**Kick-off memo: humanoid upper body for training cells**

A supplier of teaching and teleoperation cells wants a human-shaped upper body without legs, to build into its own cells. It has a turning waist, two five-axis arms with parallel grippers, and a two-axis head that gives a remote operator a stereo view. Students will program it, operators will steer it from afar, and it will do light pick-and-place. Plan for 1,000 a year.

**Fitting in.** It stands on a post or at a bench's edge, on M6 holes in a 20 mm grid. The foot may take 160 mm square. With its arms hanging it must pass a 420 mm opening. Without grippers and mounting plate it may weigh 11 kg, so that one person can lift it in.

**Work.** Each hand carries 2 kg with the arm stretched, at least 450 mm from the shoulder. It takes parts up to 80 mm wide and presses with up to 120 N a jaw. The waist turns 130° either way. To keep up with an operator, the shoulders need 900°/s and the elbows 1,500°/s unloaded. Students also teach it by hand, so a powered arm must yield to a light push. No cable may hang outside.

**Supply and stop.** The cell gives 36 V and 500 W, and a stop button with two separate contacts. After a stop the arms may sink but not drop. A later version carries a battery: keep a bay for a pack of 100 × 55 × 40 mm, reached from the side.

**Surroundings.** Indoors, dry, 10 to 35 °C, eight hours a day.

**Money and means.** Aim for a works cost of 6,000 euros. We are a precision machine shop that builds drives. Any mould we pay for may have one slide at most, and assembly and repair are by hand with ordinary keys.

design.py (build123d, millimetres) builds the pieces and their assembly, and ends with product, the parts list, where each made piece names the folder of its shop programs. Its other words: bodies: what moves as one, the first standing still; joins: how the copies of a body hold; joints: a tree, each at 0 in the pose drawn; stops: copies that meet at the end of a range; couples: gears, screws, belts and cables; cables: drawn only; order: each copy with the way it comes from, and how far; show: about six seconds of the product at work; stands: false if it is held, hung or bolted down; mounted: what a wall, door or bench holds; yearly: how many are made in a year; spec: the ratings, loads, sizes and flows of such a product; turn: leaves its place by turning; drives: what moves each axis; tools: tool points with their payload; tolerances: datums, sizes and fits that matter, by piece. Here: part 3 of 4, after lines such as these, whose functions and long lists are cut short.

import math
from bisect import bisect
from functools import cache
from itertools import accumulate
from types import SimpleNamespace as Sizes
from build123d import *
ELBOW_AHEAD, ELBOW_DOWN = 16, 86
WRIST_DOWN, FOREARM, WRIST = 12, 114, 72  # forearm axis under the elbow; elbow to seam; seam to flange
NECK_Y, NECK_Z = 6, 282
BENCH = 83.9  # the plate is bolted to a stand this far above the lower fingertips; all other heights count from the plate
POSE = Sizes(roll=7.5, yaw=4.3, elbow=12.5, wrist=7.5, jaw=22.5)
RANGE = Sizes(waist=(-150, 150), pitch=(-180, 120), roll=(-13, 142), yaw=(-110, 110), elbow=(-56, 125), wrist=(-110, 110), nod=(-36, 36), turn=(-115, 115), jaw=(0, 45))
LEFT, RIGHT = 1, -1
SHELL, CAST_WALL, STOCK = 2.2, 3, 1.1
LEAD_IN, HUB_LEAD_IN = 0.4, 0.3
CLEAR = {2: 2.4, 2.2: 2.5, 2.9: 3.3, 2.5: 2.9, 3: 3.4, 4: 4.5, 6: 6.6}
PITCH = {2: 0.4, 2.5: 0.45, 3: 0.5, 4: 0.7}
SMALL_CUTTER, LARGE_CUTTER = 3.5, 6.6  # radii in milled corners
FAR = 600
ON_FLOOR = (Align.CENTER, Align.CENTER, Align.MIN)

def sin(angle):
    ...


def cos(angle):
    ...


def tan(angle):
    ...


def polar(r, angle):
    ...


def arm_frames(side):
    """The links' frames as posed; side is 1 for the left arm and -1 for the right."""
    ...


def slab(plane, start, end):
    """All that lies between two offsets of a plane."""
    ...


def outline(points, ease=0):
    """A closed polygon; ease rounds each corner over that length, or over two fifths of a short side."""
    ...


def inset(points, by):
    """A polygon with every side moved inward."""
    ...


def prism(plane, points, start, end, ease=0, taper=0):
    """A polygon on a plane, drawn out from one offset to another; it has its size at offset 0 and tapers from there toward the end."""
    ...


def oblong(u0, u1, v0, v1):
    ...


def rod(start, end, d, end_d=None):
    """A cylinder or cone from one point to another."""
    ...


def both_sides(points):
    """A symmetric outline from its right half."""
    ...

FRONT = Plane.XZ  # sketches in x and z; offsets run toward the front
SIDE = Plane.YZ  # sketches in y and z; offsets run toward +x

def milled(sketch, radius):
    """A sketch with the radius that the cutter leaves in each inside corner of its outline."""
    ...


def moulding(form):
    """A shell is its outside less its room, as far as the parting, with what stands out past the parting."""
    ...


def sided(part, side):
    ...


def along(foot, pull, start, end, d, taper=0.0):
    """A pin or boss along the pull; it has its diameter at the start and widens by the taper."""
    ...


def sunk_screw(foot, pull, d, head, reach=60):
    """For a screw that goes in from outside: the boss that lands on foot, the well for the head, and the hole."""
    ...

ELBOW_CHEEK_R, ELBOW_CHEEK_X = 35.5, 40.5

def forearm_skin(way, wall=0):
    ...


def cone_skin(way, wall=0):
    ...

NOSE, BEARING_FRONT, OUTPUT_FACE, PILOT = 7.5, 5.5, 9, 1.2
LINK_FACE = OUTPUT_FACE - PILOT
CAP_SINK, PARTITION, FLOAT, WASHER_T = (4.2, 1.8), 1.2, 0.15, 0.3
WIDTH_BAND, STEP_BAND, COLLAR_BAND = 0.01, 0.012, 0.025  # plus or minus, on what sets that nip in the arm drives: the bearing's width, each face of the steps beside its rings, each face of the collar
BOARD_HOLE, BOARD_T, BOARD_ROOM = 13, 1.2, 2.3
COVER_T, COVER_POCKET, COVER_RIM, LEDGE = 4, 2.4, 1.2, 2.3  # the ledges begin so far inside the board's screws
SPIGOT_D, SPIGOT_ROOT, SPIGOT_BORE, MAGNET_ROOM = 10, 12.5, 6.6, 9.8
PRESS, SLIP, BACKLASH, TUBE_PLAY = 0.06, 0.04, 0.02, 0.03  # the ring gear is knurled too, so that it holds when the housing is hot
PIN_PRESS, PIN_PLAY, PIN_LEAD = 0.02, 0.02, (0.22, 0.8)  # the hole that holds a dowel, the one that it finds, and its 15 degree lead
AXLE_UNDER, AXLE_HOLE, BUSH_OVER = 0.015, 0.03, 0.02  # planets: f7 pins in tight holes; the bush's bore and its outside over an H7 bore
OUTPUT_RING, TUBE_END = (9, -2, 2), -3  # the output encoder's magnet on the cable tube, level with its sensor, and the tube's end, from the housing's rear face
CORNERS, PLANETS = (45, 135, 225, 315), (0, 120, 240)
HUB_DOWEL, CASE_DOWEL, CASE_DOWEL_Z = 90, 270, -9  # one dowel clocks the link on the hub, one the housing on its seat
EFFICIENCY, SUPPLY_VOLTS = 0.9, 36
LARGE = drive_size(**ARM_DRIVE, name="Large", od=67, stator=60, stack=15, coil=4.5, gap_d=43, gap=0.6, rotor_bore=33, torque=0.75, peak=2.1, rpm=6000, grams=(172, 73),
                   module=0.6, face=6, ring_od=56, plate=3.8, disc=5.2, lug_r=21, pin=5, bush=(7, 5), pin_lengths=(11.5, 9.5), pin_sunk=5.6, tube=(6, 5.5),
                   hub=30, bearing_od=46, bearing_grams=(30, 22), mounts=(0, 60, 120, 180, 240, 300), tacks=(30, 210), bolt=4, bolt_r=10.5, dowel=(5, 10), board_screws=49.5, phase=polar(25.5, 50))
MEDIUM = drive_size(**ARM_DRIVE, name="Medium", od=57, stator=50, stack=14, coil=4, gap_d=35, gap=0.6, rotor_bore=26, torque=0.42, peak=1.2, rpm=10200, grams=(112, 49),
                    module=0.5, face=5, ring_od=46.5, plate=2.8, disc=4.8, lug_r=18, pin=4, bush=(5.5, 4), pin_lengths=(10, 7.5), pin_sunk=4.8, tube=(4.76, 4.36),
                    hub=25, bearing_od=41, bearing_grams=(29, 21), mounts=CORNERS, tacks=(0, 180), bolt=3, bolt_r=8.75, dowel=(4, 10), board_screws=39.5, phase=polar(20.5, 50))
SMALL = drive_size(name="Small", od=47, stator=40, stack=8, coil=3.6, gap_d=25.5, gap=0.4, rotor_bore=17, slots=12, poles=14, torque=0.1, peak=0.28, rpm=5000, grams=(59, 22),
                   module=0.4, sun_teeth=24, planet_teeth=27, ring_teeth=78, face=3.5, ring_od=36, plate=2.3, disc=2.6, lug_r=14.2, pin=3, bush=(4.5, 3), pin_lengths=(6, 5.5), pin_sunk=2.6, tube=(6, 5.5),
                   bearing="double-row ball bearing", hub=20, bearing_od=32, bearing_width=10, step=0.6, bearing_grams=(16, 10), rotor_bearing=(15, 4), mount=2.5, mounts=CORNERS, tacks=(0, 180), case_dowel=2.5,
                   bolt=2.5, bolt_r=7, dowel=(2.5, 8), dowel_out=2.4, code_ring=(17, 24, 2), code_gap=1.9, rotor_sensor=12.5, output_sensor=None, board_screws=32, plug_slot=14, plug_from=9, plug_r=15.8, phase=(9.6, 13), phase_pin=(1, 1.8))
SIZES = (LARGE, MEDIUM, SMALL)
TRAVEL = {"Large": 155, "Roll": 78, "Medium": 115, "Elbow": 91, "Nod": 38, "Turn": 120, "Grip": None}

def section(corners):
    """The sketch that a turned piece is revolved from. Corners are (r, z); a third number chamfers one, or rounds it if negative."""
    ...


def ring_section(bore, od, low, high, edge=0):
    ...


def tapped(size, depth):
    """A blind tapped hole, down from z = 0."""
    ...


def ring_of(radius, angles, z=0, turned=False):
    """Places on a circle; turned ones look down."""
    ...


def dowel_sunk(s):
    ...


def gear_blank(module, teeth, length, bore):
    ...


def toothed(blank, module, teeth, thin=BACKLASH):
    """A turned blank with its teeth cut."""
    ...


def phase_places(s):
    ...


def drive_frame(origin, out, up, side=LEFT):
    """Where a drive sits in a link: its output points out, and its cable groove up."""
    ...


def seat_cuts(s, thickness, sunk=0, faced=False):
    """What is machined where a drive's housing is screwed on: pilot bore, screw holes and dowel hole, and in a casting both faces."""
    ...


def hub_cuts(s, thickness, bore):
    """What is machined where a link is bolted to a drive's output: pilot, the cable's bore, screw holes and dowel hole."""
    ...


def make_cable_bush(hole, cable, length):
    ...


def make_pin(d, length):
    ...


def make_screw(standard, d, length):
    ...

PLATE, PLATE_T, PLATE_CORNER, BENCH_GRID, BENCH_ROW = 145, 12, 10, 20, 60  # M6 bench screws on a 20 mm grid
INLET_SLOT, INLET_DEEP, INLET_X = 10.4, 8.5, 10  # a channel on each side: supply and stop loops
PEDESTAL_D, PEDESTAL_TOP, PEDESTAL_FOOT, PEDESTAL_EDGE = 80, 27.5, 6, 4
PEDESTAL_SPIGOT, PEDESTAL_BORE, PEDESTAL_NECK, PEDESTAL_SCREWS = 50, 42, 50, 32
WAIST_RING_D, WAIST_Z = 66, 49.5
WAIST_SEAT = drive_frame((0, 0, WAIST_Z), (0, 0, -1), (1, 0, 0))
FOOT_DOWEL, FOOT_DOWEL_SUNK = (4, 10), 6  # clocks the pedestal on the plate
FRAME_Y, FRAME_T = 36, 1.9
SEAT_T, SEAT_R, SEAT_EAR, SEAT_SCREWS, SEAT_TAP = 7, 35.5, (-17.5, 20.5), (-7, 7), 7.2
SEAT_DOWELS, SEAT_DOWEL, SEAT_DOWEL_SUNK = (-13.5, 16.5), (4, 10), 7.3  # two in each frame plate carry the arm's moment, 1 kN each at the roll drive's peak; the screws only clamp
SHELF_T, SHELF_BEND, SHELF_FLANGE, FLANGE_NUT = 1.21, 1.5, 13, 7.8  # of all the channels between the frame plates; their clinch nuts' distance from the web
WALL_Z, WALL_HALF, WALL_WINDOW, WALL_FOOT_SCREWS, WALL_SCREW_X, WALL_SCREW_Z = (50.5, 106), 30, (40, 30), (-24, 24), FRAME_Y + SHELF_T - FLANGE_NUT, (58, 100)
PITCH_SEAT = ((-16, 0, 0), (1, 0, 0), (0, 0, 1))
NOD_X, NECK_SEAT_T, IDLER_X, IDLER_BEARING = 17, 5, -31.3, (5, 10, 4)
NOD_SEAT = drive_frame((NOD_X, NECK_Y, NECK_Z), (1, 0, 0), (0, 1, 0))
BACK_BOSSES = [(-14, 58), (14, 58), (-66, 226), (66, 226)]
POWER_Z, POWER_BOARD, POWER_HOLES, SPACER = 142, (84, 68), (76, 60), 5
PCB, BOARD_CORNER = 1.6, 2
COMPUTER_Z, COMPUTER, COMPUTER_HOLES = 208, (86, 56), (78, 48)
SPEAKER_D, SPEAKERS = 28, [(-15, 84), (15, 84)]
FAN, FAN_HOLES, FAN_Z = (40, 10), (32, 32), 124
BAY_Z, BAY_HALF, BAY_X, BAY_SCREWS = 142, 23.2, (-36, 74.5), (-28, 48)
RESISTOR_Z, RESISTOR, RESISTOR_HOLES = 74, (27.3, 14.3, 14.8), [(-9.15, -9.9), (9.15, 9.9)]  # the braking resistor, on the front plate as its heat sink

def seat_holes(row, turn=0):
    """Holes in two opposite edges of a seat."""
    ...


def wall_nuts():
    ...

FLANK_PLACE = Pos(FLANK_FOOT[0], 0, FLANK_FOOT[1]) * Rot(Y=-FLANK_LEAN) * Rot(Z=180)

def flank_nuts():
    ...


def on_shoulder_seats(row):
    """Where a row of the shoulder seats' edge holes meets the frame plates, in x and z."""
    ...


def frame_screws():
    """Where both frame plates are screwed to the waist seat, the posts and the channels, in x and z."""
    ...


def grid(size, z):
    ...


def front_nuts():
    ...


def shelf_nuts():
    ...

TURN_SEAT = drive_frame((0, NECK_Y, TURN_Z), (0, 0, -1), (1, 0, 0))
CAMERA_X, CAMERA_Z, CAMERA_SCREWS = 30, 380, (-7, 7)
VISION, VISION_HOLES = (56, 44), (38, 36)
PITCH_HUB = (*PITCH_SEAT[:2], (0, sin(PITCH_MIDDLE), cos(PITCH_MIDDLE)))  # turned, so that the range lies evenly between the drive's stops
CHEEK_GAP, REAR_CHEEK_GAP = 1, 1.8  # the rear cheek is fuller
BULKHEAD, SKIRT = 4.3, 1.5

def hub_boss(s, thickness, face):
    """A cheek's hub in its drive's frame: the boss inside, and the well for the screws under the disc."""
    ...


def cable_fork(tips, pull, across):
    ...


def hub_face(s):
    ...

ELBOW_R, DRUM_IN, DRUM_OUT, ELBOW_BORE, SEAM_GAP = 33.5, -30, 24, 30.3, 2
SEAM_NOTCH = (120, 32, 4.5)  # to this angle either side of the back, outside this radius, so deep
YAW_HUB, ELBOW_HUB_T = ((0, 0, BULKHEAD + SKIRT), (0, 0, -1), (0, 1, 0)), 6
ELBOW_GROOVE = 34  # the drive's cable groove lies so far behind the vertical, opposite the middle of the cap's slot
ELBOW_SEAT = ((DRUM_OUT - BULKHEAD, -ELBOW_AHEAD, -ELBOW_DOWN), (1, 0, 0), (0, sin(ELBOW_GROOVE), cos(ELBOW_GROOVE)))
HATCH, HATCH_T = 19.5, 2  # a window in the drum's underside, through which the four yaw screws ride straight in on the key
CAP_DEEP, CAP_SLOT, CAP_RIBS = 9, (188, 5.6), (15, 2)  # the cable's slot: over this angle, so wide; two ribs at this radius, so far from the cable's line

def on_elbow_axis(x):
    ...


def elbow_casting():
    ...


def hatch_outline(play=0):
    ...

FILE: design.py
@cache
def elbow_link():
    sweep, radius, deep = SEAM_NOTCH
    with BuildPart() as link:
        add(elbow_casting())
        add([slab(Plane.XY, -SEAM_GAP, 20), rod(on_elbow_axis(DRUM_OUT), on_elbow_axis(40), 72), rod(on_elbow_axis(DRUM_IN), on_elbow_axis(-40), 72)], mode=Mode.SUBTRACT)
        with BuildSketch():
            SlotArc(Edge.make_three_point_arc(*(polar(radius + SMALL_CUTTER, 90 + a) for a in (-sweep, 0, sweep))), 2 * SMALL_CUTTER)
        extrude(amount=-SEAM_GAP - deep, mode=Mode.SUBTRACT)
        add([drive_frame(*ELBOW_SEAT) * cut for cut in seat_cuts(MEDIUM, BULKHEAD, faced=True)], mode=Mode.SUBTRACT)
        add([drive_frame(*YAW_HUB) * cut for cut in hub_cuts(MEDIUM, ELBOW_HUB_T, 8)], mode=Mode.SUBTRACT)
        extrude(Pos(Z=-ELBOW_DOWN - 12) * hatch_outline(), -28, mode=Mode.SUBTRACT)
    return link.part


def make_elbow_link(side):
    return sided(elbow_link(), side)


@cache
def hatch_form():
    """Follows the drum, and is bonded into its window."""
    with BuildPart() as outside:
        extrude(Pos(Z=-ELBOW_DOWN - 14) * hatch_outline(0.07), -22, taper=0.55)
        add(rod(on_elbow_axis(-HATCH), on_elbow_axis(HATCH), 2 * ELBOW_R + 0.3), mode=Mode.INTERSECT)
    return Sizes(outside=outside.part, room=rod(on_elbow_axis(-HATCH), on_elbow_axis(HATCH), 2 * (ELBOW_R - HATCH_T)), parting=Plane((0, 0, -ELBOW_DOWN - 16), x_dir=(1, 0, 0), z_dir=(0, 0, -1)))


def make_elbow_hatch():
    return moulding(hatch_form())


@cache
def elbow_cap_form():
    """z = 0 is the drum's end, and the slot is centred on +x. Opposite it two ribs find their place in the drive's plug slot, and lead the cable over the axis."""
    cover, (r, gap), (sweep, wide) = DRUM_IN - (ELBOW_SEAT[0][0] + MEDIUM.back - COVER_T), CAP_RIBS, CAP_SLOT
    outside = Solid.revolve(section([(0, -1), (ELBOW_R - 0.2, -1), (ELBOW_R - 0.35, 5.6), (ELBOW_R - 1.5, 7), (25, CAP_DEEP), (0, CAP_DEEP + 0.4)]), 360, Axis.Z)
    with BuildPart() as room:
        revolve(section([(0, -2), (ELBOW_R - 2, -2), (ELBOW_R - 2.2, 5.2), (24.7, CAP_DEEP - 1.7), (0, CAP_DEEP - 1.4)]), Axis.Z)
        add(Rot(Z=-sweep / 2) * Solid.revolve(section(ring_section(56, 72, -2, wide)), sweep, Axis.Z))
        add([prism(Plane.XY.offset(cover), oblong(-r - 1.2, -r, *sorted((side * gap, side * (MEDIUM.plug_slot / 2 - 0.15)))), -1.2, 7, 0, -0.6) for side in (1, -1)], mode=Mode.SUBTRACT)
    return Sizes(outside=outside, room=room.part, parting=Plane.XY)


def make_elbow_cap():
    return moulding(elbow_cap_form())


# ---------------------------------------------------------------- forearm and wrist
ELBOW_MIDDLE = ELBOW_GROOVE + sum(RANGE.elbow) / 2  # the hub is turned, so that the range lies evenly between the drive's stops
ELBOW_HUB, ELBOW_FORK = ((DRUM_OUT - BULKHEAD, 0, 0), (1, 0, 0), (0, sin(ELBOW_MIDDLE), cos(ELBOW_MIDDLE))), (-29, -41, -15)
WRIST_SEAT = ((0, BULKHEAD + SKIRT - FOREARM, -WRIST_DOWN), (0, -1, 0), (-1, 0, 1))
WRIST_HUB, FLANGE_PLACE = (((0, BULKHEAD + SKIRT, 0), (0, -1, 0), up) for up in (WRIST_SEAT[2], (0, 0, 1)))
FLANGE_TURNS = (45, -45)  # of the hub under the flange, in the left and the right arm
DRUM_CLEAR = [(-41, 50), (-37.5, 9), (-35, -1), (-33.5, -11), (-29, -20.5), (-22, -28), (-18, -32), (-24, -60), (60, -60), (60, 50)]
FOREARM_TONGUE, FOREARM_TAB = 30.8, 2.6  # the wrist drive slides sideways into a fork; the cover's tab lies under its fourth screw
FOREARM_SCREW, FOREARM_RIB = (0, -34, -38.8), (-43.5, 12)  # the rib that keeps the shell from warping, at this y, from this x
CONE_GAP, CONE_NOTCH, CONE_LINE = 0.6, (4, 17), -36
SPOOL_D, SPOOL_BORE, SPOOL_FLOOR, FLANGE_D, FLANGE_T = 30, 24.5, 6, 63, 4
FLANGE_SCREW_R, FLANGE_SCREWS = 28, (60, 120, 240, 300)
RIM_NOTCH, RIM_NOTCHES = (3.5, 1.2), (72, 108)  # in the flange's rim: wide and deep; where
CONE_RIBS, CONE_SCREW_R, CONE_SCREWS, CONE_LUG, SPOOL_FACE = (-16, -50), 19, (-30, 30, 150, 210), (4.4, 9), 2.5


def parting_x(way):
    return Plane((0, 0, 0), x_dir=(0, 1, 0), z_dir=(way, 0, 0))


def drawn_x(points, way, reach=60, ease=0, taper=1):
    """An outline in y and z, drawn from just behind the parting at x = 0 toward one side, with draft."""
    return prism(SIDE, points, -way * 12, way * reach, ease, taper)


@cache
def forearm_form(way):
    """Outboard (1) is a casting with the elbow's cheek; inboard (-1) is a cover."""
    pull, cast = (way, 0, 0), way > 0
    boss, well = (drive_frame(*ELBOW_HUB) * body for body in hub_boss(MEDIUM, ELBOW_HUB_T, ELBOW_CHEEK_X - ELBOW_HUB[0][0]))
    screw, seat = sunk_screw(FOREARM_SCREW, pull, 2.5, 4.5, 35), WRIST_SEAT[0][1]
    front, inside = -FOREARM - (STOCK + 0.7 if cast else 0.2), WRIST_SEAT[0][1] + STOCK
    with BuildPart() as outside:
        add(forearm_skin(way))
        add(drawn_x(oblong(front, FAR, -FAR, FAR), way, taper=1 if cast else 0.6), mode=Mode.INTERSECT)
        add(well if cast else screw.well, mode=Mode.SUBTRACT)
    with BuildPart() as room:
        add(forearm_skin(way, CAST_WALL if cast else SHELL))
        if cast:
            add(drawn_x(oblong(inside + 0.5, FAR, -FAR, FAR), way), mode=Mode.INTERSECT)
            rib = prism(SIDE.offset(FOREARM_RIB[1]), oblong(FOREARM_RIB[0] - 1.4, FOREARM_RIB[0] + 1.4, -60, 40), 0, 35, 0, -1)
            add([boss, rib, along(FOREARM_SCREW, pull, 0, 35, 6, 1)], mode=Mode.SUBTRACT)
            add(rod((0, front - 2, -WRIST_DOWN), (0, inside + 3, -WRIST_DOWN), MEDIUM.nose_d - 2 * STOCK))
        else:
            tab = drawn_x(oblong(seat - FOREARM_TAB + 0.3, seat - 0.3, -WRIST_DOWN - 9, 9 - WRIST_DOWN), way, taper=-0.6) & slab(SIDE, -60, -MEDIUM.nose_d / 2 - 0.5)
            add([screw.boss, tab, *cable_fork(ELBOW_FORK, pull, (0, 0, 1))], mode=Mode.SUBTRACT)
            add([screw.hole, drawn_x(oblong(seat - 4, seat + 2, -WRIST_DOWN - 2, 2 - WRIST_DOWN), way, MEDIUM.mount_r + 1.7, taper=0.6)])
        add(drawn_x(inset(DRUM_CLEAR, -0.4), way, DRUM_OUT + CHEEK_GAP if cast else 60, 4))
    form = Sizes(outside=outside.part, room=room.part, parting=parting_x(way))
    if cast:
        tongue = rod((1.5, front - 1, -WRIST_DOWN), (1.5, inside + 2, -WRIST_DOWN), 2 * FOREARM_TONGUE + 1.5) & prism(Plane.XY, [(0, front), (-17, front + 0.3), (-17, inside + 0.2), (0, inside + 0.5)], -60, 60)
        form.beyond = (tongue - wrist_fork(MEDIUM.nose_d / 2 - STOCK, -1.5)).solids()
    return form


def wrist_fork(half, taper=0):
    return prism(SIDE, oblong(-FOREARM - 5, 12 - FOREARM, -WRIST_DOWN - half, half - WRIST_DOWN), 0, -40, 0, taper)


@cache
def forearm():
    with BuildPart() as arm:
        add(moulding(forearm_form(1)))
        add([slab(FRONT, FOREARM, FAR), wrist_fork(MEDIUM.nose_d / 2)], mode=Mode.SUBTRACT)
        add([drive_frame(*WRIST_SEAT) * cut for cut in seat_cuts(MEDIUM, BULKHEAD, faced=True)], mode=Mode.SUBTRACT)
        add([drive_frame(*ELBOW_HUB) * cut for cut in (hub_face(MEDIUM), *hub_cuts(MEDIUM, ELBOW_HUB_T, 8))], mode=Mode.SUBTRACT)
        with Locations(Pos(*FOREARM_SCREW) * Rot(Y=-90)):
            add(tapped(2.5, 5), mode=Mode.SUBTRACT)
    return arm.part


@cache
def forearm_cover():
    return moulding(forearm_form(-1))


def make_forearm(side):
    return sided(forearm(), side)


def make_forearm_cover(side):
    return sided(forearm_cover(), side)


def cone_holes(way):
    """The pilot holes in a half's lugs; they look at the flange."""
    return [Pos(x, -WRIST, z) * Rot(X=90) for x, z in (polar(CONE_SCREW_R, a) for a in CONE_SCREWS) if way * x > 0]


@cache
def cone_form(way):
    """A half lies on the spool by two ribs; two screws from inside the gripper draw its lugs to the flange."""
    wide, long = CONE_LUG
    lugs = [drawn_x(oblong(-WRIST - 2, long - WRIST, z - wide / 2, z + wide / 2), way, taper=-0.55) for z in (hole.position.Z for hole in cone_holes(way))]
    seats = [drawn_x(oblong(-WRIST, 2 - WRIST, z - wide / 2, z + wide / 2), way, CONE_SCREW_R, taper=0) for z in (hole.position.Z for hole in cone_holes(way))]
    with BuildPart() as outside:
        add(cone_skin(way))
        add(drawn_x(oblong(0.1 - WRIST, -CONE_GAP, -FAR, FAR), way, taper=0.6), mode=Mode.INTERSECT)
        add(seats)
        add(drawn_x(oblong(CONE_LINE - 0.2, CONE_LINE + 0.2, -FAR, FAR), way, taper=-0.6) - cone_skin(way, 0.55), mode=Mode.SUBTRACT)
    with BuildPart() as room:
        add(cone_skin(way, SHELL))
        add([drawn_x(oblong(y - 0.6, y + 0.6, -FAR, FAR), way, taper=-0.55) for y in CONE_RIBS] + lugs, mode=Mode.SUBTRACT)
        add(rod((0, 2, 0), (0, -WRIST - 2, 0), SPOOL_D + 0.2))
        add(drawn_x(oblong(-CONE_NOTCH[0], 10, CONE_NOTCH[1], 60), way))
    return Sizes(outside=outside.part, room=room.part, parting=parting_x(way))


def wrist_cone(way):
    with BuildPart() as cone:
        add(moulding(cone_form(way)))
        add([at * rod((0, 0, 0), (0, 0, 1 - CONE_LUG[1]), 1.8) for at in cone_holes(way)], mode=Mode.SUBTRACT)
    return cone.part


def make_wrist_cone_a():
    return wrist_cone(1)


def make_wrist_cone_b():
    return wrist_cone(-1)


def spool_profile():
    """In the wrist drive's frame."""
    face, pilot = BULKHEAD + SKIRT + WRIST, (MEDIUM.hub + SLIP) / 2
    return [(4, OUTPUT_FACE), (pilot, OUTPUT_FACE), (pilot, LINK_FACE, 0.3), (SPOOL_D / 2, LINK_FACE, LEAD_IN), (SPOOL_D / 2, face), (FLANGE_D / 2, face, 0.6), (FLANGE_D / 2, face + FLANGE_T, LEAD_IN),
            ((BARREL_BORE - SLIP) / 2, face + FLANGE_T), ((BARREL_BORE - SLIP) / 2, face + FLANGE_T + 1.5, LEAD_IN), (BARREL_BORE / 2 - 2, face + FLANGE_T + 1.5), (BARREL_BORE / 2 - 2, face + SPOOL_FACE), (SPOOL_BORE / 2, face + SPOOL_FACE, 1),
            (SPOOL_BORE / 2, OUTPUT_FACE + SPOOL_FLOOR), (4, OUTPUT_FACE + SPOOL_FLOOR)]


def rim_notches(z=0):
    return ring_of(FLANGE_D / 2 + RIM_NOTCH[0] / 2 - RIM_NOTCH[1], RIM_NOTCHES, z)


def make_wrist_flange():
    with BuildPart() as spool:
        revolve(section(spool_profile()), Axis.Z)
        for turn in FLANGE_TURNS:
            add([Rot(Z=turn) * cut for cut in hub_cuts(MEDIUM, SPOOL_FLOOR, 8)[2:]], mode=Mode.SUBTRACT)
        with Locations(*ring_of(FLANGE_SCREW_R, FLANGE_SCREWS, BULKHEAD + SKIRT + WRIST)):
            Cylinder(1.25, FLANGE_T, align=ON_FLOOR, mode=Mode.SUBTRACT)
        with Locations(*ring_of(CONE_SCREW_R, CONE_SCREWS, BULKHEAD + SKIRT + WRIST)):
            Cylinder(CLEAR[2.2] / 2, SPOOL_FACE, align=ON_FLOOR, mode=Mode.SUBTRACT)
        with Locations(*rim_notches()):
            Hole(RIM_NOTCH[0] / 2)
    return spool.part


# ---------------------------------------------------------------- gripper: z runs out from the wrist flange, the jaws move along y
BARREL_D, BARREL_BORE, BARREL_FLOOR, GRIP_Z, FLANGE_SINK = 50.5, 47.3, 3, 50.2, (7.4, 2.5)
SINK_R = (BARREL_D + FLANGE_SINK[0]) / 2 + 0.25  # the scallops round the flange screws open through the rim
CROSS_T, CROSS_X, CROSS_HALF, BLOCK_X, BLOCK_TOP = 4.5, 32, 20, 26, 81.5
RACK_MODULE, PINION_TEETH, RACK_Z, RACK_WIDE, RACK_HALF, RACK_LUG = 0.8, 20, 71, 9, 42.5, 3
PINION_R = RACK_MODULE * PINION_TEETH / 2

PINION_BORE, PINION_FLATS, PINION_PLAY, PINION_SINK, PINION_FLANGE, PINION_BACKLASH = 8, 6, 0.06, (8.4, 2.3), 3, 0.06  # the pinion slips on two flats, under a sunk screw
PINION_WIDE, PINION_TAP = RACK_WIDE - 0.5, 7
GRIP_FORCE = 120
RAIL = Sizes(wide=9, high=6.5, total=10, gap=2, block=(39.9, 20), steel=29.9, holes=(16, 15), sink=3.5, screws=(-30, -10, 10, 30))
BLOCK_SINK, BLOCK_LEDGE = (6, 2.8), 2.5  # for the heads of the carriage's two screws; the ledge that the carriage stands on
BLOCK_RELIEF = (3, 17, 8)  # notches in the walls, at the carriage's ends: diameter, place, depth
RAIL_X, LEDGE_Z = BLOCK_X - RAIL.total, RACK_Z - RAIL.block[1] / 2
RACK_STOP = RAIL.block[0] / 2 + RANGE.jaw[1] - POSE.jaw
JAW_Z, JAW_SCREWS, PAD_T = RACK_Z + RACK_WIDE / 2, [(12.4, -6), (12.4, -16)], 1.5
FINGER_Y, FINGER_STOCK, FINGER_DRAFT, FINGER_RIBS = -POSE.jaw - PAD_T, 0.5, 1.1, (16, 29, 37, 45, 53)
FINGER_ROWS = [(-FINGER_STOCK, 6.8, 6, 14), (6, 7.5, 6.5, 15), (23, 7.5, 6.5, 15), (27, 14, 6.5, 15), (41, 14, 7.5, 15), (50, 14, 9.5, 12), (77, 3.4, 2.6, 3)]  # z, half width at the pad and at the back, height
HEEL_T, HEEL_X, HEEL_Y, HEEL_SLANT = 4.5, 8.6, (-13, 21.5), 42  # the heel on the rack; its slanted edge passes the other finger's when the jaws close
HEEL_GUSSET = [(6, 3), (14.5, 3), (14.5, 4.8), (7.6, 15), (6, 15)]
PAD_OUTLINE, PAD_CORNER = both_sides([(6.8, 6.5), (6.8, 24), (13, 28), (13, 50), (3.3, 74.5)]), 1.5
FLUTE, TIP_LIP = [(20, 13, 13), (27, 10.4, 12.2), (41, 11, 12.2), (50, 12.6, 11.6), (58, 14, 11)], (3.1, 74.9, 76.9, 1.2)  # the flute in each side: z, x and height of its centre; the lip ahead of the pad: half width, from, to, high


def barrel_profile():
    r, bore = BARREL_D / 2, BARREL_BORE / 2
    return [(bore, FLANGE_T, 0.3), (FLANGE_D / 2, FLANGE_T, LEAD_IN), (FLANGE_D / 2, 2 * FLANGE_T, 0.8), (r, 2 * FLANGE_T), (r, GRIP_Z + BARREL_FLOOR, 0.8), (SMALL.nose_d / 2, GRIP_Z + BARREL_FLOOR), (SMALL.nose_d / 2, GRIP_Z, 0.3), (bore, GRIP_Z)]


def make_gripper_barrel():
    with BuildPart() as barrel:
        revolve(section(barrel_profile()), Axis.Z)
        with Locations(*ring_of(SMALL.mount_r, SMALL.mounts, GRIP_Z + BARREL_FLOOR), *ring_of(FLANGE_SCREW_R, FLANGE_SCREWS, 2 * FLANGE_T)):
            Cylinder(CLEAR[2.5] / 2, FLANGE_T, align=(Align.CENTER, Align.CENTER, Align.MAX), mode=Mode.SUBTRACT)
        with Locations(*ring_of(SMALL.mount_r, [CASE_DOWEL], GRIP_Z)):
            Cylinder((SMALL.case_dowel + PIN_PLAY) / 2, BARREL_FLOOR, align=ON_FLOOR, mode=Mode.SUBTRACT)
        with Locations(*ring_of(SINK_R, FLANGE_SCREWS, 2 * FLANGE_T - FLANGE_SINK[1])):
            Cylinder(FLANGE_SINK[0] / 2, FLANGE_SINK[1], align=ON_FLOOR, mode=Mode.SUBTRACT)
    return barrel.part


def block_screws():
    """The carriage's front pair of holes."""
    return grid(RAIL.holes, RACK_Z)[1::2]


def block_reliefs():
    return [(x, y, BLOCK_TOP) for x, y in grid((2 * BLOCK_X, 2 * BLOCK_RELIEF[1]), 0)]


def make_gripper_frame():
    base = GRIP_Z + BARREL_FLOOR
    with BuildPart() as frame:
        with BuildSketch(mode=Mode.PRIVATE) as blank:
            RectangleRounded(2 * CROSS_X, 2 * CROSS_HALF, 2)
            Circle(BARREL_D / 2 - 0.8)
        extrude(Pos(Z=base) * milled(blank.sketch, 5), CROSS_T)
        for inner, top in ((BLOCK_X - BLOCK_LEDGE, LEDGE_Z), (BLOCK_X, BLOCK_TOP)):
            with BuildSketch(Plane.XY.offset(base)):
                RectangleRounded(2 * CROSS_X, 2 * CROSS_HALF, 2)
                Rectangle(2 * inner, FAR, mode=Mode.SUBTRACT)
            extrude(amount=top - base)
        add([Pos(Z=base) * cut for cut in seat_cuts(SMALL, CROSS_T)], mode=Mode.SUBTRACT)
        with Locations(*block_reliefs()):
            Hole(BLOCK_RELIEF[0] / 2, BLOCK_RELIEF[2])
        for side in (1, -1):
            add([along((side * CROSS_X, y, z), (-side, 0, 0), 0, CROSS_X - BLOCK_X, CLEAR[3]) for y, z in block_screws()], mode=Mode.SUBTRACT)
            with BuildSketch(SIDE.offset(side * CROSS_X)):
                with Locations(*((y, z + 3) for y, z in block_screws())):
                    SlotCenterToCenter(6, BLOCK_SINK[0], rotation=90)
            extrude(amount=-side * BLOCK_SINK[1], mode=Mode.SUBTRACT)
    return frame.part


PINION_SEAT = RACK_Z - RACK_WIDE / 2 - GRIP_Z
PINION_END = PINION_SEAT + PINION_WIDE - PINION_SINK[1] - 0.2


def pinion_shaft_profile():
    """In the grip drive's frame."""
    pilot, top, r = (SMALL.hub + SLIP) / 2, OUTPUT_FACE + PINION_FLANGE, (PINION_BORE - PINION_PLAY) / 2
    return [(0, OUTPUT_FACE), (pilot, OUTPUT_FACE), (pilot, LINK_FACE, 0.3), (pilot + 2, LINK_FACE, 0.3), (pilot + 2, top, 0.3), (r + 0.5, top), (r + 0.5, PINION_SEAT), (r, PINION_SEAT), (r, PINION_END, LEAD_IN), (0, PINION_END)]


def make_pinion_shaft():
    with BuildPart() as shaft:
        revolve(section(pinion_shaft_profile()), Axis.Z)
        add(hub_cuts(SMALL, PINION_FLANGE, 1)[2:], mode=Mode.SUBTRACT)
        with Locations(*(Pos(0, side * ((PINION_FLATS - PINION_PLAY) / 2 + 2), PINION_SEAT) for side in (1, -1))):
            Box(PINION_BORE, 4, PINION_WIDE, align=ON_FLOOR, mode=Mode.SUBTRACT)
        with Locations((0, 0, PINION_END)):
            add(tapped(4, PINION_TAP), mode=Mode.SUBTRACT)
    return shaft.part


def pinion_blank():
    (d, deep), (*rim, _) = PINION_SINK, gear_blank(RACK_MODULE, PINION_TEETH, PINION_WIDE, PINION_FLATS - 0.2)
    return [*rim, (d / 2, PINION_WIDE), (d / 2, PINION_WIDE - deep), (rim[0][0], PINION_WIDE - deep)]


def make_pinion():
    with BuildPart() as pinion:
        add(toothed(pinion_blank(), RACK_MODULE, PINION_TEETH, PINION_BACKLASH))
        with BuildSketch():
            Circle(PINION_BORE / 2)
            Rectangle(FAR, PINION_FLATS, mode=Mode.INTERSECT)
        extrude(amount=PINION_WIDE, mode=Mode.SUBTRACT)
    return pinion.part


def rack_gaps():
    """Where the gaps lie along the rack; one faces the pinion's tooth in the middle."""
    return [k * math.pi * RACK_MODULE for k in range(-11, 12)]


def rack_blank():
    """The rack in x and y before its teeth are cut, with the lug that stops the jaw when it is open."""
    return [(PINION_R - RACK_MODULE, -RACK_HALF), (RAIL_X, -RACK_HALF), (RAIL_X, RACK_STOP), (BLOCK_X - 0.5, RACK_STOP), (BLOCK_X - 0.5, RACK_HALF + RACK_LUG), (PINION_R - RACK_MODULE, RACK_HALF + RACK_LUG)]


def make_rack():
    half, flank = math.pi * RACK_MODULE / 4, tan(20) * RACK_MODULE
    with BuildPart() as rack:
        add(prism(Plane.XY.offset(RACK_Z), rack_blank(), -RACK_WIDE / 2, RACK_WIDE / 2))
        with BuildSketch(Plane.XY.offset(RACK_Z)):
            with Locations(*((PINION_R, y) for y in rack_gaps())):
                Polygon((-1.1 * RACK_MODULE, -half - 1.1 * flank), (1.25 * RACK_MODULE, 1.25 * flank - half), (1.25 * RACK_MODULE, half - 1.25 * flank), (-1.1 * RACK_MODULE, half + 1.1 * flank), align=None)
        extrude(amount=RACK_WIDE, both=True, mode=Mode.SUBTRACT)
        with Locations(*(Pos(RAIL_X, y, RACK_Z) * Rot(Y=90) for y in RAIL.screws)):
            add(tapped(3, 3.8), mode=Mode.SUBTRACT)
        with Locations(*(Pos(x, y, JAW_Z) for x, y in JAW_SCREWS)):
            add(tapped(2.5, 4.5), mode=Mode.SUBTRACT)
    return rack.part


def rail_section(play):
    w, n, h = RAIL.wide / 2 + play, RAIL.wide / 2 - 0.8 + play, RAIL.high
    return [(RAIL_X + x, RACK_Z + z) for z, x in both_sides([(w, -play), (w, 0.45 * h), (n, 0.58 * h), (n, 0.68 * h), (w, 0.8 * h), (w, h + play)])]


def make_guide_rail():
    with BuildPart() as rail:
        add(prism(FRONT, rail_section(0), 0.05 - RACK_STOP, RACK_HALF))
        with Locations(*(Pos(RAIL_X + RAIL.high, y, RACK_Z) * Rot(Y=90) for y in RAIL.screws)):
            CounterBoreHole(1.75, 3, RAIL.sink)
    return rail.part


def make_guide_carriage():
    with BuildPart() as carriage:
        with Locations((BLOCK_X, 0, RACK_Z)):
            Box(RAIL.total - RAIL.gap, RAIL.steel, RAIL.block[1], align=(Align.MAX, Align.CENTER, Align.CENTER))
            with Locations((-0.4, 0, 0)):
                Box(RAIL.total - RAIL.gap - 0.4, RAIL.block[0], RAIL.block[1] - 0.6, align=(Align.MAX, Align.CENTER, Align.CENTER))
        add(prism(FRONT, rail_section(0.15), -20, 20), mode=Mode.SUBTRACT)
        add([along((BLOCK_X, y, z), (-1, 0, 0), 0, 3.4, 3) for y, z in grid(RAIL.holes, RACK_Z)], mode=Mode.SUBTRACT)
    return carriage.part


def finger_body(rows, wall):
    """y = 0 is the face that takes the pad, and the back rises toward -y; z = 0 is the seat on the rack."""
    return Solid.make_loft([Wire.make_polygon([(x, y, z - way * y * tan(3 if wall else FINGER_DRAFT)) for x, y in both_sides([(foot - wall + 0.1, 2), (foot - wall - 0.12, -min(3, high / 2) + wall / 2), (back - wall * 0.9, wall - high)])])
                            for (z, foot, back, high), way in zip(rows, [1, *[0] * (len(rows) - 2), -1])], ruled=True)


def flute(side, wall):
    """A channel with a round corner along one side of the finger; both its walls have draft."""
    corner = lambda x, high: [(side * u, v) for u, v in ((x - 3 - wall, 3 + wall - high), (x + 12, 4.5 + wall - high), (x + 12, -30), (x - 4.5 - wall, -30))]
    return Solid.make_loft([Plane.XY.offset(z) * outline(corner(x, high), 3 + wall) for z, x, high in FLUTE], ruled=True)


def heel_top(y):
    return HEEL_T - abs(y) * tan(FINGER_DRAFT)


def heel(*rows):
    """A stretch of the heel as cast, through rows of y and its inner edge."""
    return Solid.make_loft([FRONT.offset(-y) * outline(oblong(x, RAIL_X - lean, lean - FINGER_STOCK, heel_top(y))) for y, x in rows for lean in [abs(y) * tan(FINGER_DRAFT)]], ruled=True)


@cache
def finger_form():
    slant = lambda x: PAD_T - 0.35 + x * tan(HEEL_SLANT)
    crossing, far = -slant(0) / tan(HEEL_SLANT), -FINGER_ROWS[1][1] - 1
    with BuildPart() as outside:
        add(finger_body(FINGER_ROWS, 0))
        add(heel((HEEL_Y[0], 0), (0, 0)))
        add(prism(FRONT, HEEL_GUSSET, -1, 3, 0, 3))
        add([flute(side, 0) for side in (1, -1)], mode=Mode.SUBTRACT)
    with BuildPart() as room:
        add(finger_body([(HEEL_T + 0.7, *FINGER_ROWS[1][1:]), *FINGER_ROWS[2:-1], (61, 9.6, 6.7, 8.3)], SHELL))
        add([prism(FRONT, oblong(-20, 20, z - 0.75, z + 0.75), -3, 20, 0, -3) for z in FINGER_RIBS] + [flute(side, 1.7) for side in (1, -1)], mode=Mode.SUBTRACT)
        add(Solid.make_loft([FRONT.offset(-slant(x)) * outline(oblong(far - 2, x, -3, HEEL_T + 1 + slant(x) * tan(3))) for x in (far, crossing + 2)], ruled=True))
    half, start, end, high = TIP_LIP
    return Sizes(outside=outside.part, room=room.part, parting=FRONT, beyond=[heel((0, crossing), (slant(HEEL_X), HEEL_X), (HEEL_Y[1], HEEL_X + 0.3)), prism(FRONT, oblong(-half, half, start, end), 0, -high, 0, 3)])


def heel_holes():
    return [Pos(x, y - FINGER_Y, heel_top(y - FINGER_Y)) for x, y in JAW_SCREWS]


def make_finger():
    with BuildPart() as finger:
        add(moulding(finger_form()))
        add(slab(Plane.XY, -FAR, 0), mode=Mode.SUBTRACT)
        with Locations(*heel_holes()):
            Hole(CLEAR[2.5] / 2, 2 * HEEL_T)
    return finger.part


def make_finger_pad():
    with BuildPart() as pad:
        with BuildSketch() as blank:
            Polygon(*PAD_OUTLINE, align=None)
            fillet(blank.vertices(), PAD_CORNER)
        extrude(amount=PAD_T)
    return pad.part


# ---------------------------------------------------------------- where each copy goes, and what holds and moves it
places, pieces, bodies = {}, {}, {"base": []}
joins, joints, couples, drives, tools, order, stops, cables = ([] for _ in range(8))
standard = {}  # screws, pins and bushes: the function that draws each, and its sizes


def point(at, *xyz):
    return [round(v, 4) for v in (Pos(Z=BENCH) * at * Pos(*xyz)).position]


def way(at, *xyz):
    return [round(v, 6) for v in (at * Pos(*xyz)).position - at.position]


def copy(piece, at, body):
    """Places one more copy of a piece on a body, and gives its name."""
    places.setdefault(piece, []).append(Pos(Z=BENCH) * at)
    name = f"{piece}-{len(places[piece])}"
    bodies.setdefault(body, []).append(name)
    return name


def copies(piece, shape=None):
    shape = standard[piece][0](*standard[piece][1:]) if piece in standard else shape
    return [at * shape for at in places[piece]]


def made(piece, material, finish, **more):
    pieces[piece] = {"folder": piece.lower().replace(" ", "_"), "material": material, "finish": finish, **more}


def bought(piece, name, material, finish, grams, **more):
    pieces[piece] = {"bought": name, "material": material, "finish": finish, "grams": grams, **more}


def screw(norm, d, length, spots, body):
    size = f"{'' if norm == 'TAPPING' else 'M'}{d}x{length}"
    piece = {"ISO4762": "Cap screw", "ISO7380": "Button screw", "ISO7045": "Pan screw", "TAPPING": "Tapping screw"}[norm] + " " + size
    standard[piece] = (make_screw, norm, d, length)
    pieces[piece] = {"bought": f"{norm} {size}", "finish": "blackened steel"}  # machine screws have a locking patch; socket screws are 10.9 or better
    return [copy(piece, at, body) for at in spots]


def pin(d, length, spots, body, holder, axle=False):
    """Dowels, or the pins that planets run on."""
    piece = f"{'Planet pin' if axle else 'Dowel'} {d}x{length}"
    standard[piece] = (make_pin, d - AXLE_UNDER * axle, length)
    name = f"hardened and ground bearing pin {d} f7 x {length}, 60 HRC" if axle else f"hardened dowel pin {d} m6 x {length}, steel, ISO 8734"
    bought(piece, name, "hardened steel", "ground steel", round(d * d * length * 0.00616, 2))
    names = [copy(piece, at, body) for at in spots]
    joins.extend([name, holder, "press"] for name in names)
    return names


def put(names, at=None, xyz=(0, 0, 1), travel=40):
    """A step of assembly: the copies come from that side of the frame."""
    step = {"put": [names] if isinstance(names, str) else list(names)}
    return {**step, "from": way(at, *xyz), "travel": travel} if at else step


def led(names, at, *moves):
    """A step in several straight moves, from the place outward."""
    return {**put(names), "path": [way(at, *move) for move in moves]}


def group(name, *steps):
    order.append({"group": name, "steps": list(steps)})
    return "@" + name


def relieved(link, unit, hole, cable, length):
    """A link with the silicone bush in its hub that guards the cable and holds it, so that it twists only in its loop."""
    piece = f"Cable bush {hole}x{cable}"
    standard[piece] = (make_cable_bush, hole, cable, length)
    bought(piece, f"slit silicone cable sleeve {hole} x {cable} x {length}", "silicone", "black rubber", round((hole ** 2 - cable ** 2) * length * 0.0009, 1))
    bush = copy(piece, unit.hub * Pos(Z=OUTPUT_FACE + 0.3), unit.output)
    joins.append([bush, link, "glue"])
    return group(f"{link} with its bush", put(link), put(bush, unit.at, DOWN, 10))


def hinge(name, on, moves, at, xyz=(0, 0, 1), span=None):
    joints.append({"name": name, "type": "hinge", "on": on, "moves": moves, "at": point(at, 0, 0, 0), "axis": way(at, *xyz), **({"range": list(span)} if span else {})})


UP, DOWN = (0, 0, 1), (0, 0, -1)

for s in SIZES:
    for piece in ("housing", "rear cover"):
        made(f"{s.name} {piece}", "aluminium 6061-T6", "black anodised")
    made(f"{s.name} bearing cap", "aluminium 7075-T6", "black anodised")
    for piece in ("output carrier", "hub collar", "rotor sleeve"):
        made(f"{s.name} {piece}", "aluminium 7075-T6", "aluminium")
    for piece in ("sun", "planet"):
        made(f"{s.name} {piece}", "case-hardening steel 16MnCr5", "steel")
    for piece in ("ring gear", "middle carrier"):
        made(f"{s.name} {piece}", "alloy steel 42CrMo4", "steel")
    made(f"{s.name} thrust washer", "spring steel", "steel")
    made(f"{s.name} cable tube", "stainless steel 304", "stainless steel")
    made(f"{s.name} driver board", "FR4", "green")
    # Motors and crossed roller bearings are ordered to these sizes.
    motor = f"frameless torque motor {s.stator} x {s.stack}, bore {s.rotor_bore}, {s.torque} N m, peak {s.peak} N m, wound for {s.rpm} rpm at {SUPPLY_VOLTS} V, with three terminal pins"
    bought(f"{s.name} stator", motor, "laminated silicon steel", "steel", round(s.grams[0] * 0.6))
    bought(f"{s.name} windings", motor, "copper, potted", "copper", round(s.grams[0] * 0.4))
    bought(f"{s.name} magnet rotor", motor, "steel ring with neodymium magnets", "nickel", s.grams[1])
    for ring, grams in zip(("outer", "inner"), s.bearing_grams):
        bought(f"{s.name} bearing {ring} ring", f"{s.bearing} {s.hub} x {s.bearing_od} x {s.bearing_width}, sealed{f', width within {WIDTH_BAND}' * bool(s.output_sensor)}", "bearing steel", "ground steel", grams)
    bought(f"{s.name} planet bush", f"wrapped composite bush {s.pin} x {s.bush[0]} x {s.bush[1]}", "steel, bronze and PTFE", "steel", round((s.bush[0] ** 2 - s.pin ** 2) * s.bush[1] * 0.0055, 1))
    for ring, grams in zip(("outer", "inner"), (3.2, 1.8) if s.rotor_bearing[0] > 15 else (0.9, 0.6)):
        bought(f"Rotor bearing {s.rotor_bearing[0]} {ring} ring", f"sealed ball bearing {SPIGOT_D} x {s.rotor_bearing[0]} x {s.rotor_bearing[1]}", "bearing steel", "ground steel", grams)
    bore, od, high = s.code_ring
    bought(f"Rotor code ring {bore}", f"encoder ring magnet {od} x {bore} x {high}, {s.poles} poles on its face{', 29 inside on an aluminium hub' * bool(s.output_sensor)}", "sintered neodymium", "nickel", 5.5 if s.output_sensor else 3.4)
    if s.output_sensor:
        bought(f"Output code ring {round(s.tube[0])}", f"encoder ring magnet {OUTPUT_RING[0]} x {s.tube[0]} x {OUTPUT_RING[2] - OUTPUT_RING[1]}, magnetised across", "sintered neodymium", "nickel", 1.2)
    bought(f"Tube mouth {round(s.tube[0])}", f"bell-mouthed cable bush for the end of a tube {s.tube[0]} x {s.tube[1]}", "PA6", "white plastic", 0.1)
    bought(f"Phase socket {s.phase_pin[0]}", f"gold-plated board socket for a pin of {s.phase_pin[0]} mm, {'20 A, peak 45 A' if s.output_sensor else '8 A'}", "brass", "brass", 0.08 * s.phase_pin[0])
for kind in TRAVEL:
    made(f"{kind} backing ring", "aluminium 7075-T6", "aluminium")


def drive(joint, s, at, case, output, span, speed, hub=None, carried=False, sense=1, backing=None, forked=False, dowel=12):
    """One drive with its joint. The case is on the parent link, or on the child if it is carried; hub is the output's frame as posed.
    A drive that slides sideways into a fork gets its housing's dowel afterwards."""
    kind, rotor, middle = s.name + " ", joint + " rotor", joint + " middle carrier"
    x, y, _ = way(at.inverse() * (hub or at), 1, 0, 0)
    angle = math.degrees(math.atan2(y, x))
    angles = {case: 0, output: angle, middle: angle * s.stage, rotor: angle * s.stage ** 2}
    hub, cage = at * Rot(Z=angle), at * Rot(Z=angles[middle])
    on = lambda piece, body, z=0: copy(piece, at * Pos(Z=z) * Rot(Z=angles[body]), body)
    housing, cap, ring, stator, windings = (on(kind + piece, case) for piece in ("housing", "bearing cap", "ring gear", "stator", "windings"))
    backer = on(f"{backing or s.name} backing ring", case)
    carrier, tube, collar = (on(kind + piece, output) for piece in ("output carrier", "cable tube", "hub collar"))
    outer, inner = on(kind + "bearing outer ring", case, s.bearing_back), on(kind + "bearing inner ring", output, s.bearing_back)
    washers = on(kind + "thrust washer", output, s.carrier_back - WASHER_T), on(kind + "thrust washer", case, s.floor)
    cover, board = on(kind + "rear cover", case, s.back), on(kind + "driver board", case, s.back)
    sockets = [copy(f"Phase socket {s.phase_pin[0]}", at * Pos(*place, s.back), case) for place in phase_places(s)]
    sleeve, magnets, code = on(kind + "rotor sleeve", rotor), on(kind + "magnet rotor", rotor), on(f"Rotor code ring {s.code_ring[0]}", rotor, s.code_back)
    tube_end = [on(f"{piece} {round(s.tube[0])}", output, s.back) for piece in ["Output code ring"] * bool(s.output_sensor) + ["Tube mouth"]]
    races = [[on(f"Rotor bearing {s.rotor_bearing[0]} {side} ring", body, s.rotor_bearings - k * s.rotor_bearing[1]) for side, body in (("outer", rotor), ("inner", case))] for k in (1, 2)]
    plate = on(kind + "middle carrier", middle, s.plate_back)
    suns = on(kind + "sun", middle, s.plate_back), on(kind + "sun", rotor, s.floor + 0.1 - s.plate)
    axles = (pin(s.pin, s.pin_lengths[0], [hub * p for p in ring_of(s.orbit, PLANETS, s.carrier_back + s.pin_sunk, turned=True)], output, carrier, axle=True),
             pin(s.pin, s.pin_lengths[1], [cage * p for p in ring_of(s.orbit, PLANETS, s.plate_front, turned=True)], middle, plate, axle=True))
    hub_dowel = pin(*s.dowel, [hub * p for p in ring_of(s.bolt_r, [HUB_DOWEL], OUTPUT_FACE - dowel_sunk(s))], output, carrier)
    case_dowel = put(pin(s.case_dowel, dowel, [at * p for p in ring_of(s.mount_r, [CASE_DOWEL], CASE_DOWEL_Z)], case, housing), at, UP, 18)
    cap_screws = screw("ISO7045", 2, 8, [at * p for p in ring_of(s.mount_r, s.tacks, -CAP_SINK[1])], case)
    cover_screws = screw("ISO7045", 2, 6, [at * p for p in ring_of(s.cover_r, CORNERS, s.back - 2, turned=True)], case)
    board_screws = screw("ISO7045", 2, 5, [at * p for p in ring_of(s.board_screws / 2, (0, 180), s.back + BOARD_T)], case)
    joins.extend([[ring, housing, "press"], [stator, housing, "glue"], [outer, cap, "press"], [inner, carrier, "press"], [collar, carrier, "glue"], [tube, carrier, "glue"], *([piece, tube, "glue"] for piece in tube_end),
                  [washers[0], carrier, "glue"], [washers[1], housing, "glue"], [magnets, sleeve, "glue"], [code, sleeve, "glue"], [suns[0], plate, "glue"], [suns[1], sleeve, "glue"],
                  *([socket, board, "solder"] for socket in sockets), *([a, b, "press"] for pair in races for a, b in zip(pair, (sleeve, cover)))])

    axis = (0, 0, sense)
    hinge(joint, *((output, case, at, (0, 0, -sense)) if carried else (case, output, at, axis)), span)
    hinge(middle, case, middle, at * Pos(Z=s.plate_back), axis)
    hinge(rotor, case, rotor, at * Pos(Z=s.rotor_bearings), axis)
    planets, bushed = ([], []), ([], [])
    for stage, (body, turns, z) in enumerate(((output, joint, s.plate_front + FLOAT), (middle, middle, s.floor + WASHER_T + FLOAT))):
        for k in range(3):
            name, seat = f"{joint} planet {3 * stage + k + 1}", at * Rot(Z=120 * k + angles[body]) * Pos(s.orbit, 0, z) * Rot(Z=-angles[body] * s.ring_teeth / s.planet_teeth)
            planet, bush = copy(kind + "planet", seat, name), copy(kind + "planet bush", seat * Pos(Z=(s.face - s.bush[1]) / 2), name)
            joins.append([bush, planet, "press"])
            planets[stage].append(planet)
            bushed[stage].append(put(group(name, put(planet), put(bush, at, UP, 8)), at, UP, 30))
            hinge(name, body, name, seat, axis)
            couples.append({"follows": name, "drive": turns, "ratio": -s.ring_teeth / s.planet_teeth, "between": [planet, ring], "planet": True})
        couples.append({"follows": (middle, rotor)[stage], "drive": turns, "ratio": s.stage, "between": [suns[stage], planets[stage][0]], "planet": True})
    gain = s.stage ** 2 * EFFICIENCY
    drives.append({"joint": joint, "by": [stator, magnets], "rated": round(s.torque * gain, 1), "peak": round(s.peak * gain, 1), "speed": speed, "brake": False})

    # The motor is closed first. The drive then stands output up, and each stage's planets are meshed in sight before their carrier's pins enter them.
    spinner = group(joint + " rotor unit", put(sleeve), put(suns[1], at, UP, 10), put(races[0], at, DOWN, 25), put(races[1], at, DOWN, 25), put(magnets, at, DOWN, 30), put(code, at, DOWN, 6))
    driver = group(joint + " driver", put(board), put(sockets, at, UP, 6))
    rear = group(joint + " rear", put(cover), put(driver, at, UP, 30), put(board_screws, at, UP, 8), put(spinner, at, UP, 30))
    centre = group(joint + " first stage", put(plate), put(axles[1], at, DOWN, 10), put(suns[0], at, UP, 10))
    front = group(joint + " output", put(cap), put([outer, inner], at, DOWN, 15), put(carrier, at, DOWN, 25), put(collar, at, UP, 8), put(hub_dowel, at, UP, 10), put(axles[0], at, DOWN, 12),
                  put(backer, at, DOWN, 15), put(washers[0], at, DOWN, 10), put(tube, at, DOWN, 25))
    unit = group(joint + " drive", put(housing), put(washers[1], at, UP, 25), put(ring, at, UP, 30), put([stator, windings], at, DOWN, 40), put(rear, at, DOWN, 45), put(cover_screws, at, DOWN, 8),
                 *bushed[1], put(centre, at, UP, 30), *bushed[0], *[case_dowel] * (not forked), put(front, at, UP, 65), put(cap_screws, at, UP, 12), *(put(piece, at, DOWN, 10) for piece in tube_end))
    return Sizes(unit=unit, at=at, hub=hub, size=s, case=case, output=output, dowel=case_dowel)


def mount(unit, thickness, length=16, angles=None, norm="ISO4762"):
    """The screws through seat, cap and backing ring into a drive's housing."""
    s = unit.size
    return put(screw(norm, s.mount, length, [unit.at * p for p in ring_of(s.mount_r, angles or s.mounts, thickness)], unit.case), unit.at, UP, length + 2)


def bolt(unit, thickness, length):
    """The screws through a link into a drive's output."""
    s = unit.size
    return put(screw("ISO4762", s.bolt, length, [unit.hub * p for p in ring_of(s.bolt_r, CORNERS, OUTPUT_FACE + thickness)], unit.output), unit.at, UP, length + 2)


# ---------------------------------------------------------------- pieces outside the drives
SILVER, GRAPHITE, BLACK = "#c6c8cd paint", "#3a3b40 plastic", "black anodised"
for piece in ("Base plate", "Pedestal"):
    made(piece, "aluminium 6061-T6", "anodised aluminium")
for piece in ("Waist seat", "Shoulder seat", "Neck seat", "Idler post", "Neck yoke", "Head seat"):
    made(piece, "aluminium 6061-T6", "aluminium")
for piece in ("Wrist flange", "Gripper barrel", "Gripper frame"):
    made(piece, "aluminium 6061-T6", BLACK)
for piece in ("Front frame plate", "Rear frame plate", "Side wall", "Flank web", "Bay shelf", "Head carrier"):
    made(piece, "aluminium 5052-H32", "aluminium")
for piece in ("Chest shell", "Back shell", "Battery panel", "Neck front cover", "Neck rear cover", "Face shell", "Skull shell", "Elbow hatch", "Wrist cone A", "Wrist cone B"):
    made(piece, "PC-ABS", SILVER)
for hand in ("Left", "Right"):
    made(f"{hand} shoulder bracket", "aluminium 7075-T6", BLACK)
    for piece in ("upper arm", "elbow link", "forearm"):
        made(f"{hand} {piece}", "aluminium A356", SILVER)  # heat-treated to T6 before it is machined
    for piece in ("upper arm cover", "forearm cover"):
        made(f"{hand} {piece}", "PC-ABS", SILVER)
    for piece in ("shoulder front cover", "shoulder rear cover"):
        made(f"{hand} {piece}", "PC-ABS", GRAPHITE)
for piece, finish in (("Joint disc", "#5b5c61 plastic"), ("Ear", GRAPHITE), ("Elbow cap", "black plastic"), ("Waist ring", "black plastic"), ("Panel latch", "black plastic")):
    made(piece, "PC-ABS", finish)
made("Visor", "PC", "#0c0c0e plastic")  # smoked, so that the cameras see through it
made("Chest lens", "PC", "#eaf3ff plastic")
made("Finger", "aluminium A380", "black paint")
made("Finger pad", "rubber NBR", "black rubber")
made("Pinion shaft", "steel C45", "blackened steel")
made("Pinion", "case-hardening steel 16MnCr5", "blackened steel")
made("Rack", "steel C45", "blackened steel")
made("Power board", "FR4", "green")
made("Light board", "FR4", "white")


def female(d, spots, depth):
    return [{"male": False, "d": d, "pitch": PITCH[d], "from": list(spot), "to": [a + b for a, b in zip(spot, depth)]} for spot in spots]


bought("Main computer", "8-core computer module 12 V 15 W with heat sink, Wi-Fi, four RS-485 ports and audio", "FR4", "dark grey plastic", 62, threads=female(2.5, [(x, y, 0) for x, y in grid(COMPUTER_HOLES, 0)], (0, 0, 5.5)))
bought("Vision computer", "stereo camera computer module 12 V 6 W with heat sink", "FR4", "dark grey plastic", 32, threads=female(2.5, [(x, y, 0) for x, y in grid(VISION_HOLES, 0)], (0, 0, 5.5)))
bought("Camera", "camera module with wide-angle M12 lens, 3.3 V", "FR4", "black plastic", 9, threads=female(2, [(0, y, 0) for y in CAMERA_SCREWS], (0, 0, 5)))
bought("Fan", "axial fan 40 x 40 x 10, 12 V, 11 m3/h, 1 W", "PBT-GF30", "black plastic", 14)
bought("Speaker", "flat loudspeaker 28 mm, 8 ohm 2 W", "steel", "black plastic", 9)
bought("Microphone", "electret microphone capsule 6 x 2.2", "aluminium", "black plastic", 0.2)
bought("Supply socket", "XT30U-M supply socket, 60 V 15 A, peak 30 A", "PA6", "black plastic", 1.2)
bought("Stop socket", "JST PH signal socket, 4 ways, with leads", "PA6", "white plastic", 0.5)
bought("Inlet fuse", "wire-ended fuse 15 A 125 V DC in a sleeve, 6 x 20", "ceramic", "black plastic", 1.5)
bought("Braking resistor", "wirewound resistor in an aluminium housing, 2.2 ohm 25 W", "aluminium", "anodised aluminium", 14)
bought("Power button", "power button strip with four status LEDs, 12 V", "PC", "#d8dade plastic", 3)
bought("Board spacer", "nylon spacer 3.2 x 6 x 5", "PA6", "white plastic", 0.1)
for ring, grams in (("outer", 0.7), ("inner", 0.5)):
    bought(f"Idler bearing {ring} ring", "shielded ball bearing MR105 5 x 10 x 4", "bearing steel", "ground steel", grams)
pieces["Clinch nut"] = {"bought": "CLINCH M3", "finish": "zinc steel"}
GUIDE = "profile rail and carriage miniature 9, carriage 39.9 long, rail 85 long, 2.55 kN, static yaw moment 18.6 N m"
bought("Guide rail", GUIDE, "bearing steel", "blackened steel", 33)
bought("Guide carriage", GUIDE, "bearing steel", "blackened steel", 26, threads=female(3, [(BLOCK_X, y, z) for y, z in grid(RAIL.holes, RACK_Z)], (-3, 0, 0)))

# ---------------------------------------------------------------- torso
WORLD, AHEAD, BEHIND = Pos(), (0, -1, 0), (0, 1, 0)
SPEED = Sizes(large=1090, medium=1890, small=1090)  # degrees a second


def facing(spot, out):
    return Location(Plane(spot, z_dir=out))


def from_front(spots, y):
    return [facing((x, y, z), AHEAD) for x, z in spots]


def from_behind(spots, y):
    return [facing((x, y, z), BEHIND) for x, z in spots]


def upright(y, z=0):
    """A board or plate that looks ahead."""
    return Location(FRONT.offset(-y)) * Pos(0, z)


def glued(piece, at, body, holder):
    name = copy(piece, at, body)
    joins.append([name, holder, "glue"])
    return name


def clinched(sheet, spots, body, out, at=WORLD):
    """The step that presses nuts into a sheet."""
    nuts = [copy("Clinch nut", at * spot, body) for spot in spots]
    joins.extend([nut, sheet, "press"] for nut in nuts)
    return put(nuts, at, out, 6)


def with_nuts(piece, at, spots):
    """A channel with the nuts in both its flanges."""
    sheet = copy(piece, at, "torso")
    return group(f"{sheet} with its nuts", put(sheet), clinched(sheet, from_front(spots, FRAME_Y - SHELF_T), "torso", AHEAD, at), clinched(sheet, from_behind(spots, SHELF_T - FRAME_Y), "torso", BEHIND, at))


def posed(span, angle, sign=1):
    """A range, counted from the pose."""
    return sorted(round(sign * (end - angle), 1) for end in span)


def seated(name, unit, seat, thickness):
    """A drive screwed to its seat."""
    return group(name, put(unit.unit), put(seat, unit.at, UP, 20), mount(unit, thickness))


def shoulder_seat(at):
    """With the dowels that stand out of both its edges."""
    seat, holes = copy("Shoulder seat", at, "torso"), [at * hole for hole in seat_holes(SEAT_DOWELS)]
    return group(f"{seat} with its dowels", put(seat), *(put(pin(*SEAT_DOWEL, [hole * Pos(Z=-SEAT_DOWEL_SUNK)], "torso", seat), hole, UP, 10) for hole in holes))


SIDES = {LEFT: "left", RIGHT: "right"}
# Cables are bundles of loose, thin-wall ETFE wires in a PTFE wrap, which bear twisting. Trunk: two of 1.5 mm2 (2.0 across) and the four stop wires.
# Branch: four of 0.35 mm2 (1.05 across), two to a pole, and a bus pair. Thin: two of 0.25 mm2 (0.9 across) and a bus pair, or two of 0.14 mm2 and two network pairs.
TRUNK, BRANCH, THIN, CORE, SIGNAL, WIRE = 4.8, 3, 2.4, 2, 1.2, 0.8
OUTSIDE = FRAME_Y + FRAME_T
plate, pedestal = copy("Base plate", WORLD, "base"), copy("Pedestal", WORLD, "base")
waist = drive("waist", LARGE, WAIST_SEAT, "torso", "base", RANGE.waist, SPEED.large, carried=True)
pitch = {side: drive(f"{name} pitch", LARGE, arm_frames(side).shoulder * drive_frame(*PITCH_SEAT, side), "torso", f"{name} shoulder", RANGE.pitch, SPEED.large,
                     arm_frames(side).shoulder * drive_frame(*PITCH_HUB, side), sense=side) for side, name in SIDES.items()}
nod = drive("nod", SMALL, NOD_SEAT, "torso", "neck", RANGE.nod, SPEED.small, backing="Nod")
turn = drive("turn", SMALL, TURN_SEAT, "head", "neck", RANGE.turn, SPEED.small, carried=True, backing="Turn")
on_posts = lambda x: Location(SIDE.offset(x)) * Pos(NECK_Y, NECK_Z)
post = copy("Idler post", on_posts(IDLER_X), "torso")
idler = [copy(f"Idler bearing {ring} ring", on_posts(IDLER_X), body) for ring, body in (("outer", "torso"), ("inner", "neck"))]
joins.append([idler[0], post, "press"])
crossing = [seated("waist drive on its seat", waist, copy("Waist seat", waist.at, "torso"), SEAT_T - 3), *(seated(f"{name} pitch drive on its seat", pitch[side], shoulder_seat(pitch[side].at), SEAT_T - 3) for side, name in SIDES.items()),
            seated("nod drive on its seat", nod, copy("Neck seat", on_posts(NOD_X), "torso"), NECK_SEAT_T), group("idler", put(post), put(idler, WORLD, (-1, 0, 0), 8))]
braces = [*(with_nuts("Bay shelf", Pos(Z=BAY_Z) * Rot(X=angle), shelf_nuts()) for angle in (0, 180)), with_nuts("Flank web", FLANK_PLACE, flank_nuts())]
walls = [step for turned in (Rot(), Rot(Z=180)) for step in (put(with_nuts("Side wall", turned, wall_nuts()), turned, (1, 0, 0), 25),
         put(screw("ISO7380", 3, 6, [turned * facing((FRAME_Y + SHELF_T, y, WAIST_Z - SEAT_T / 2), (1, 0, 0)) for y in WALL_FOOT_SCREWS], "torso"), turned, (1, 0, 0), 10))]
crossing[0] = group("waist box", put(crossing[0]), *walls)
rear_plate, front_plate = copy("Rear frame plate", upright(OUTSIDE), "torso"), copy("Front frame plate", upright(-FRAME_Y), "torso")
computer_copy, fan = copy("Main computer", upright(OUTSIDE, COMPUTER_Z) * Rot(Y=180), "torso"), copy("Fan", upright(OUTSIDE, FAN_Z) * Rot(Y=180), "torso")
rear = group("rear plate", put(rear_plate), clinched(rear_plate, from_front(BACK_BOSSES + grid(FAN_HOLES, FAN_Z), FRAME_Y), "torso", AHEAD),
             put([computer_copy, fan, *(glued("Speaker", at, "torso", rear_plate) for at in from_behind(SPEAKERS, OUTSIDE))], WORLD, BEHIND, 20),
             put(screw("ISO4762", 2.5, 6, from_front(grid(COMPUTER_HOLES, COMPUTER_Z), FRAME_Y), "torso"), WORLD, AHEAD, 10), put(screw("ISO4762", 3, 14, from_behind(grid(FAN_HOLES, FAN_Z), OUTSIDE + FAN[1]), "torso"), WORLD, BEHIND, 18))
fore_plate = group("front plate", put(front_plate), clinched(front_plate, from_behind(front_nuts(), -FRAME_Y), "torso", BEHIND), put(copy("Braking resistor", upright(-OUTSIDE, RESISTOR_Z), "torso"), WORLD, AHEAD, 12),
                   put(screw("ISO4762", 3, 6, from_front(front_nuts()[-2:], -OUTSIDE - 2), "torso"), WORLD, AHEAD, 18))
torso_steps = [put(rear), *(put(part, WORLD, AHEAD, 90) for part in (*crossing[:3], *braces)), *(put(part, WORLD, UP, 70) for part in crossing[3:]), put(fore_plate, WORLD, AHEAD, 20)]
for spots, out in ((from_behind, BEHIND), (from_front, AHEAD)):
    torso_steps.append(put(screw("ISO7380", 3, 6, spots(frame_screws(), out[1] * OUTSIDE), "torso") + screw("ISO7380", 4, 8, spots(on_shoulder_seats(SEAT_SCREWS), out[1] * OUTSIDE), "torso"), WORLD, out, 12))

torso_steps += [put([copy("Board spacer", at, "torso") for at in from_front(grid(POWER_HOLES, POWER_Z), -OUTSIDE)], WORLD, AHEAD, 12), put(copy("Power board", upright(-OUTSIDE - SPACER, POWER_Z), "torso"), WORLD, AHEAD, 12),
                put(screw("ISO4762", 3, 10, from_front(grid(POWER_HOLES, POWER_Z), -OUTSIDE - SPACER - PCB), "torso"), WORLD, AHEAD, 14)]
stand = group("pedestal", put(relieved(pedestal, waist, 10, TRUNK, 4.5)), put(pin(*FOOT_DOWEL, [Pos(PEDESTAL_SCREWS, 0, PLATE_T + FOOT_DOWEL_SUNK) * Rot(X=180)], "base", pedestal), WORLD, DOWN, 10),
              put(glued("Waist ring", Pos(Z=PEDESTAL_TOP), "base", pedestal), WORLD, UP, 20))
inlets = [glued(piece, Pos(x, PLATE / 2 - 0.5, INLET_DEEP), "base", plate) for piece, x in (("Supply socket", INLET_X), ("Stop socket", -INLET_X))]
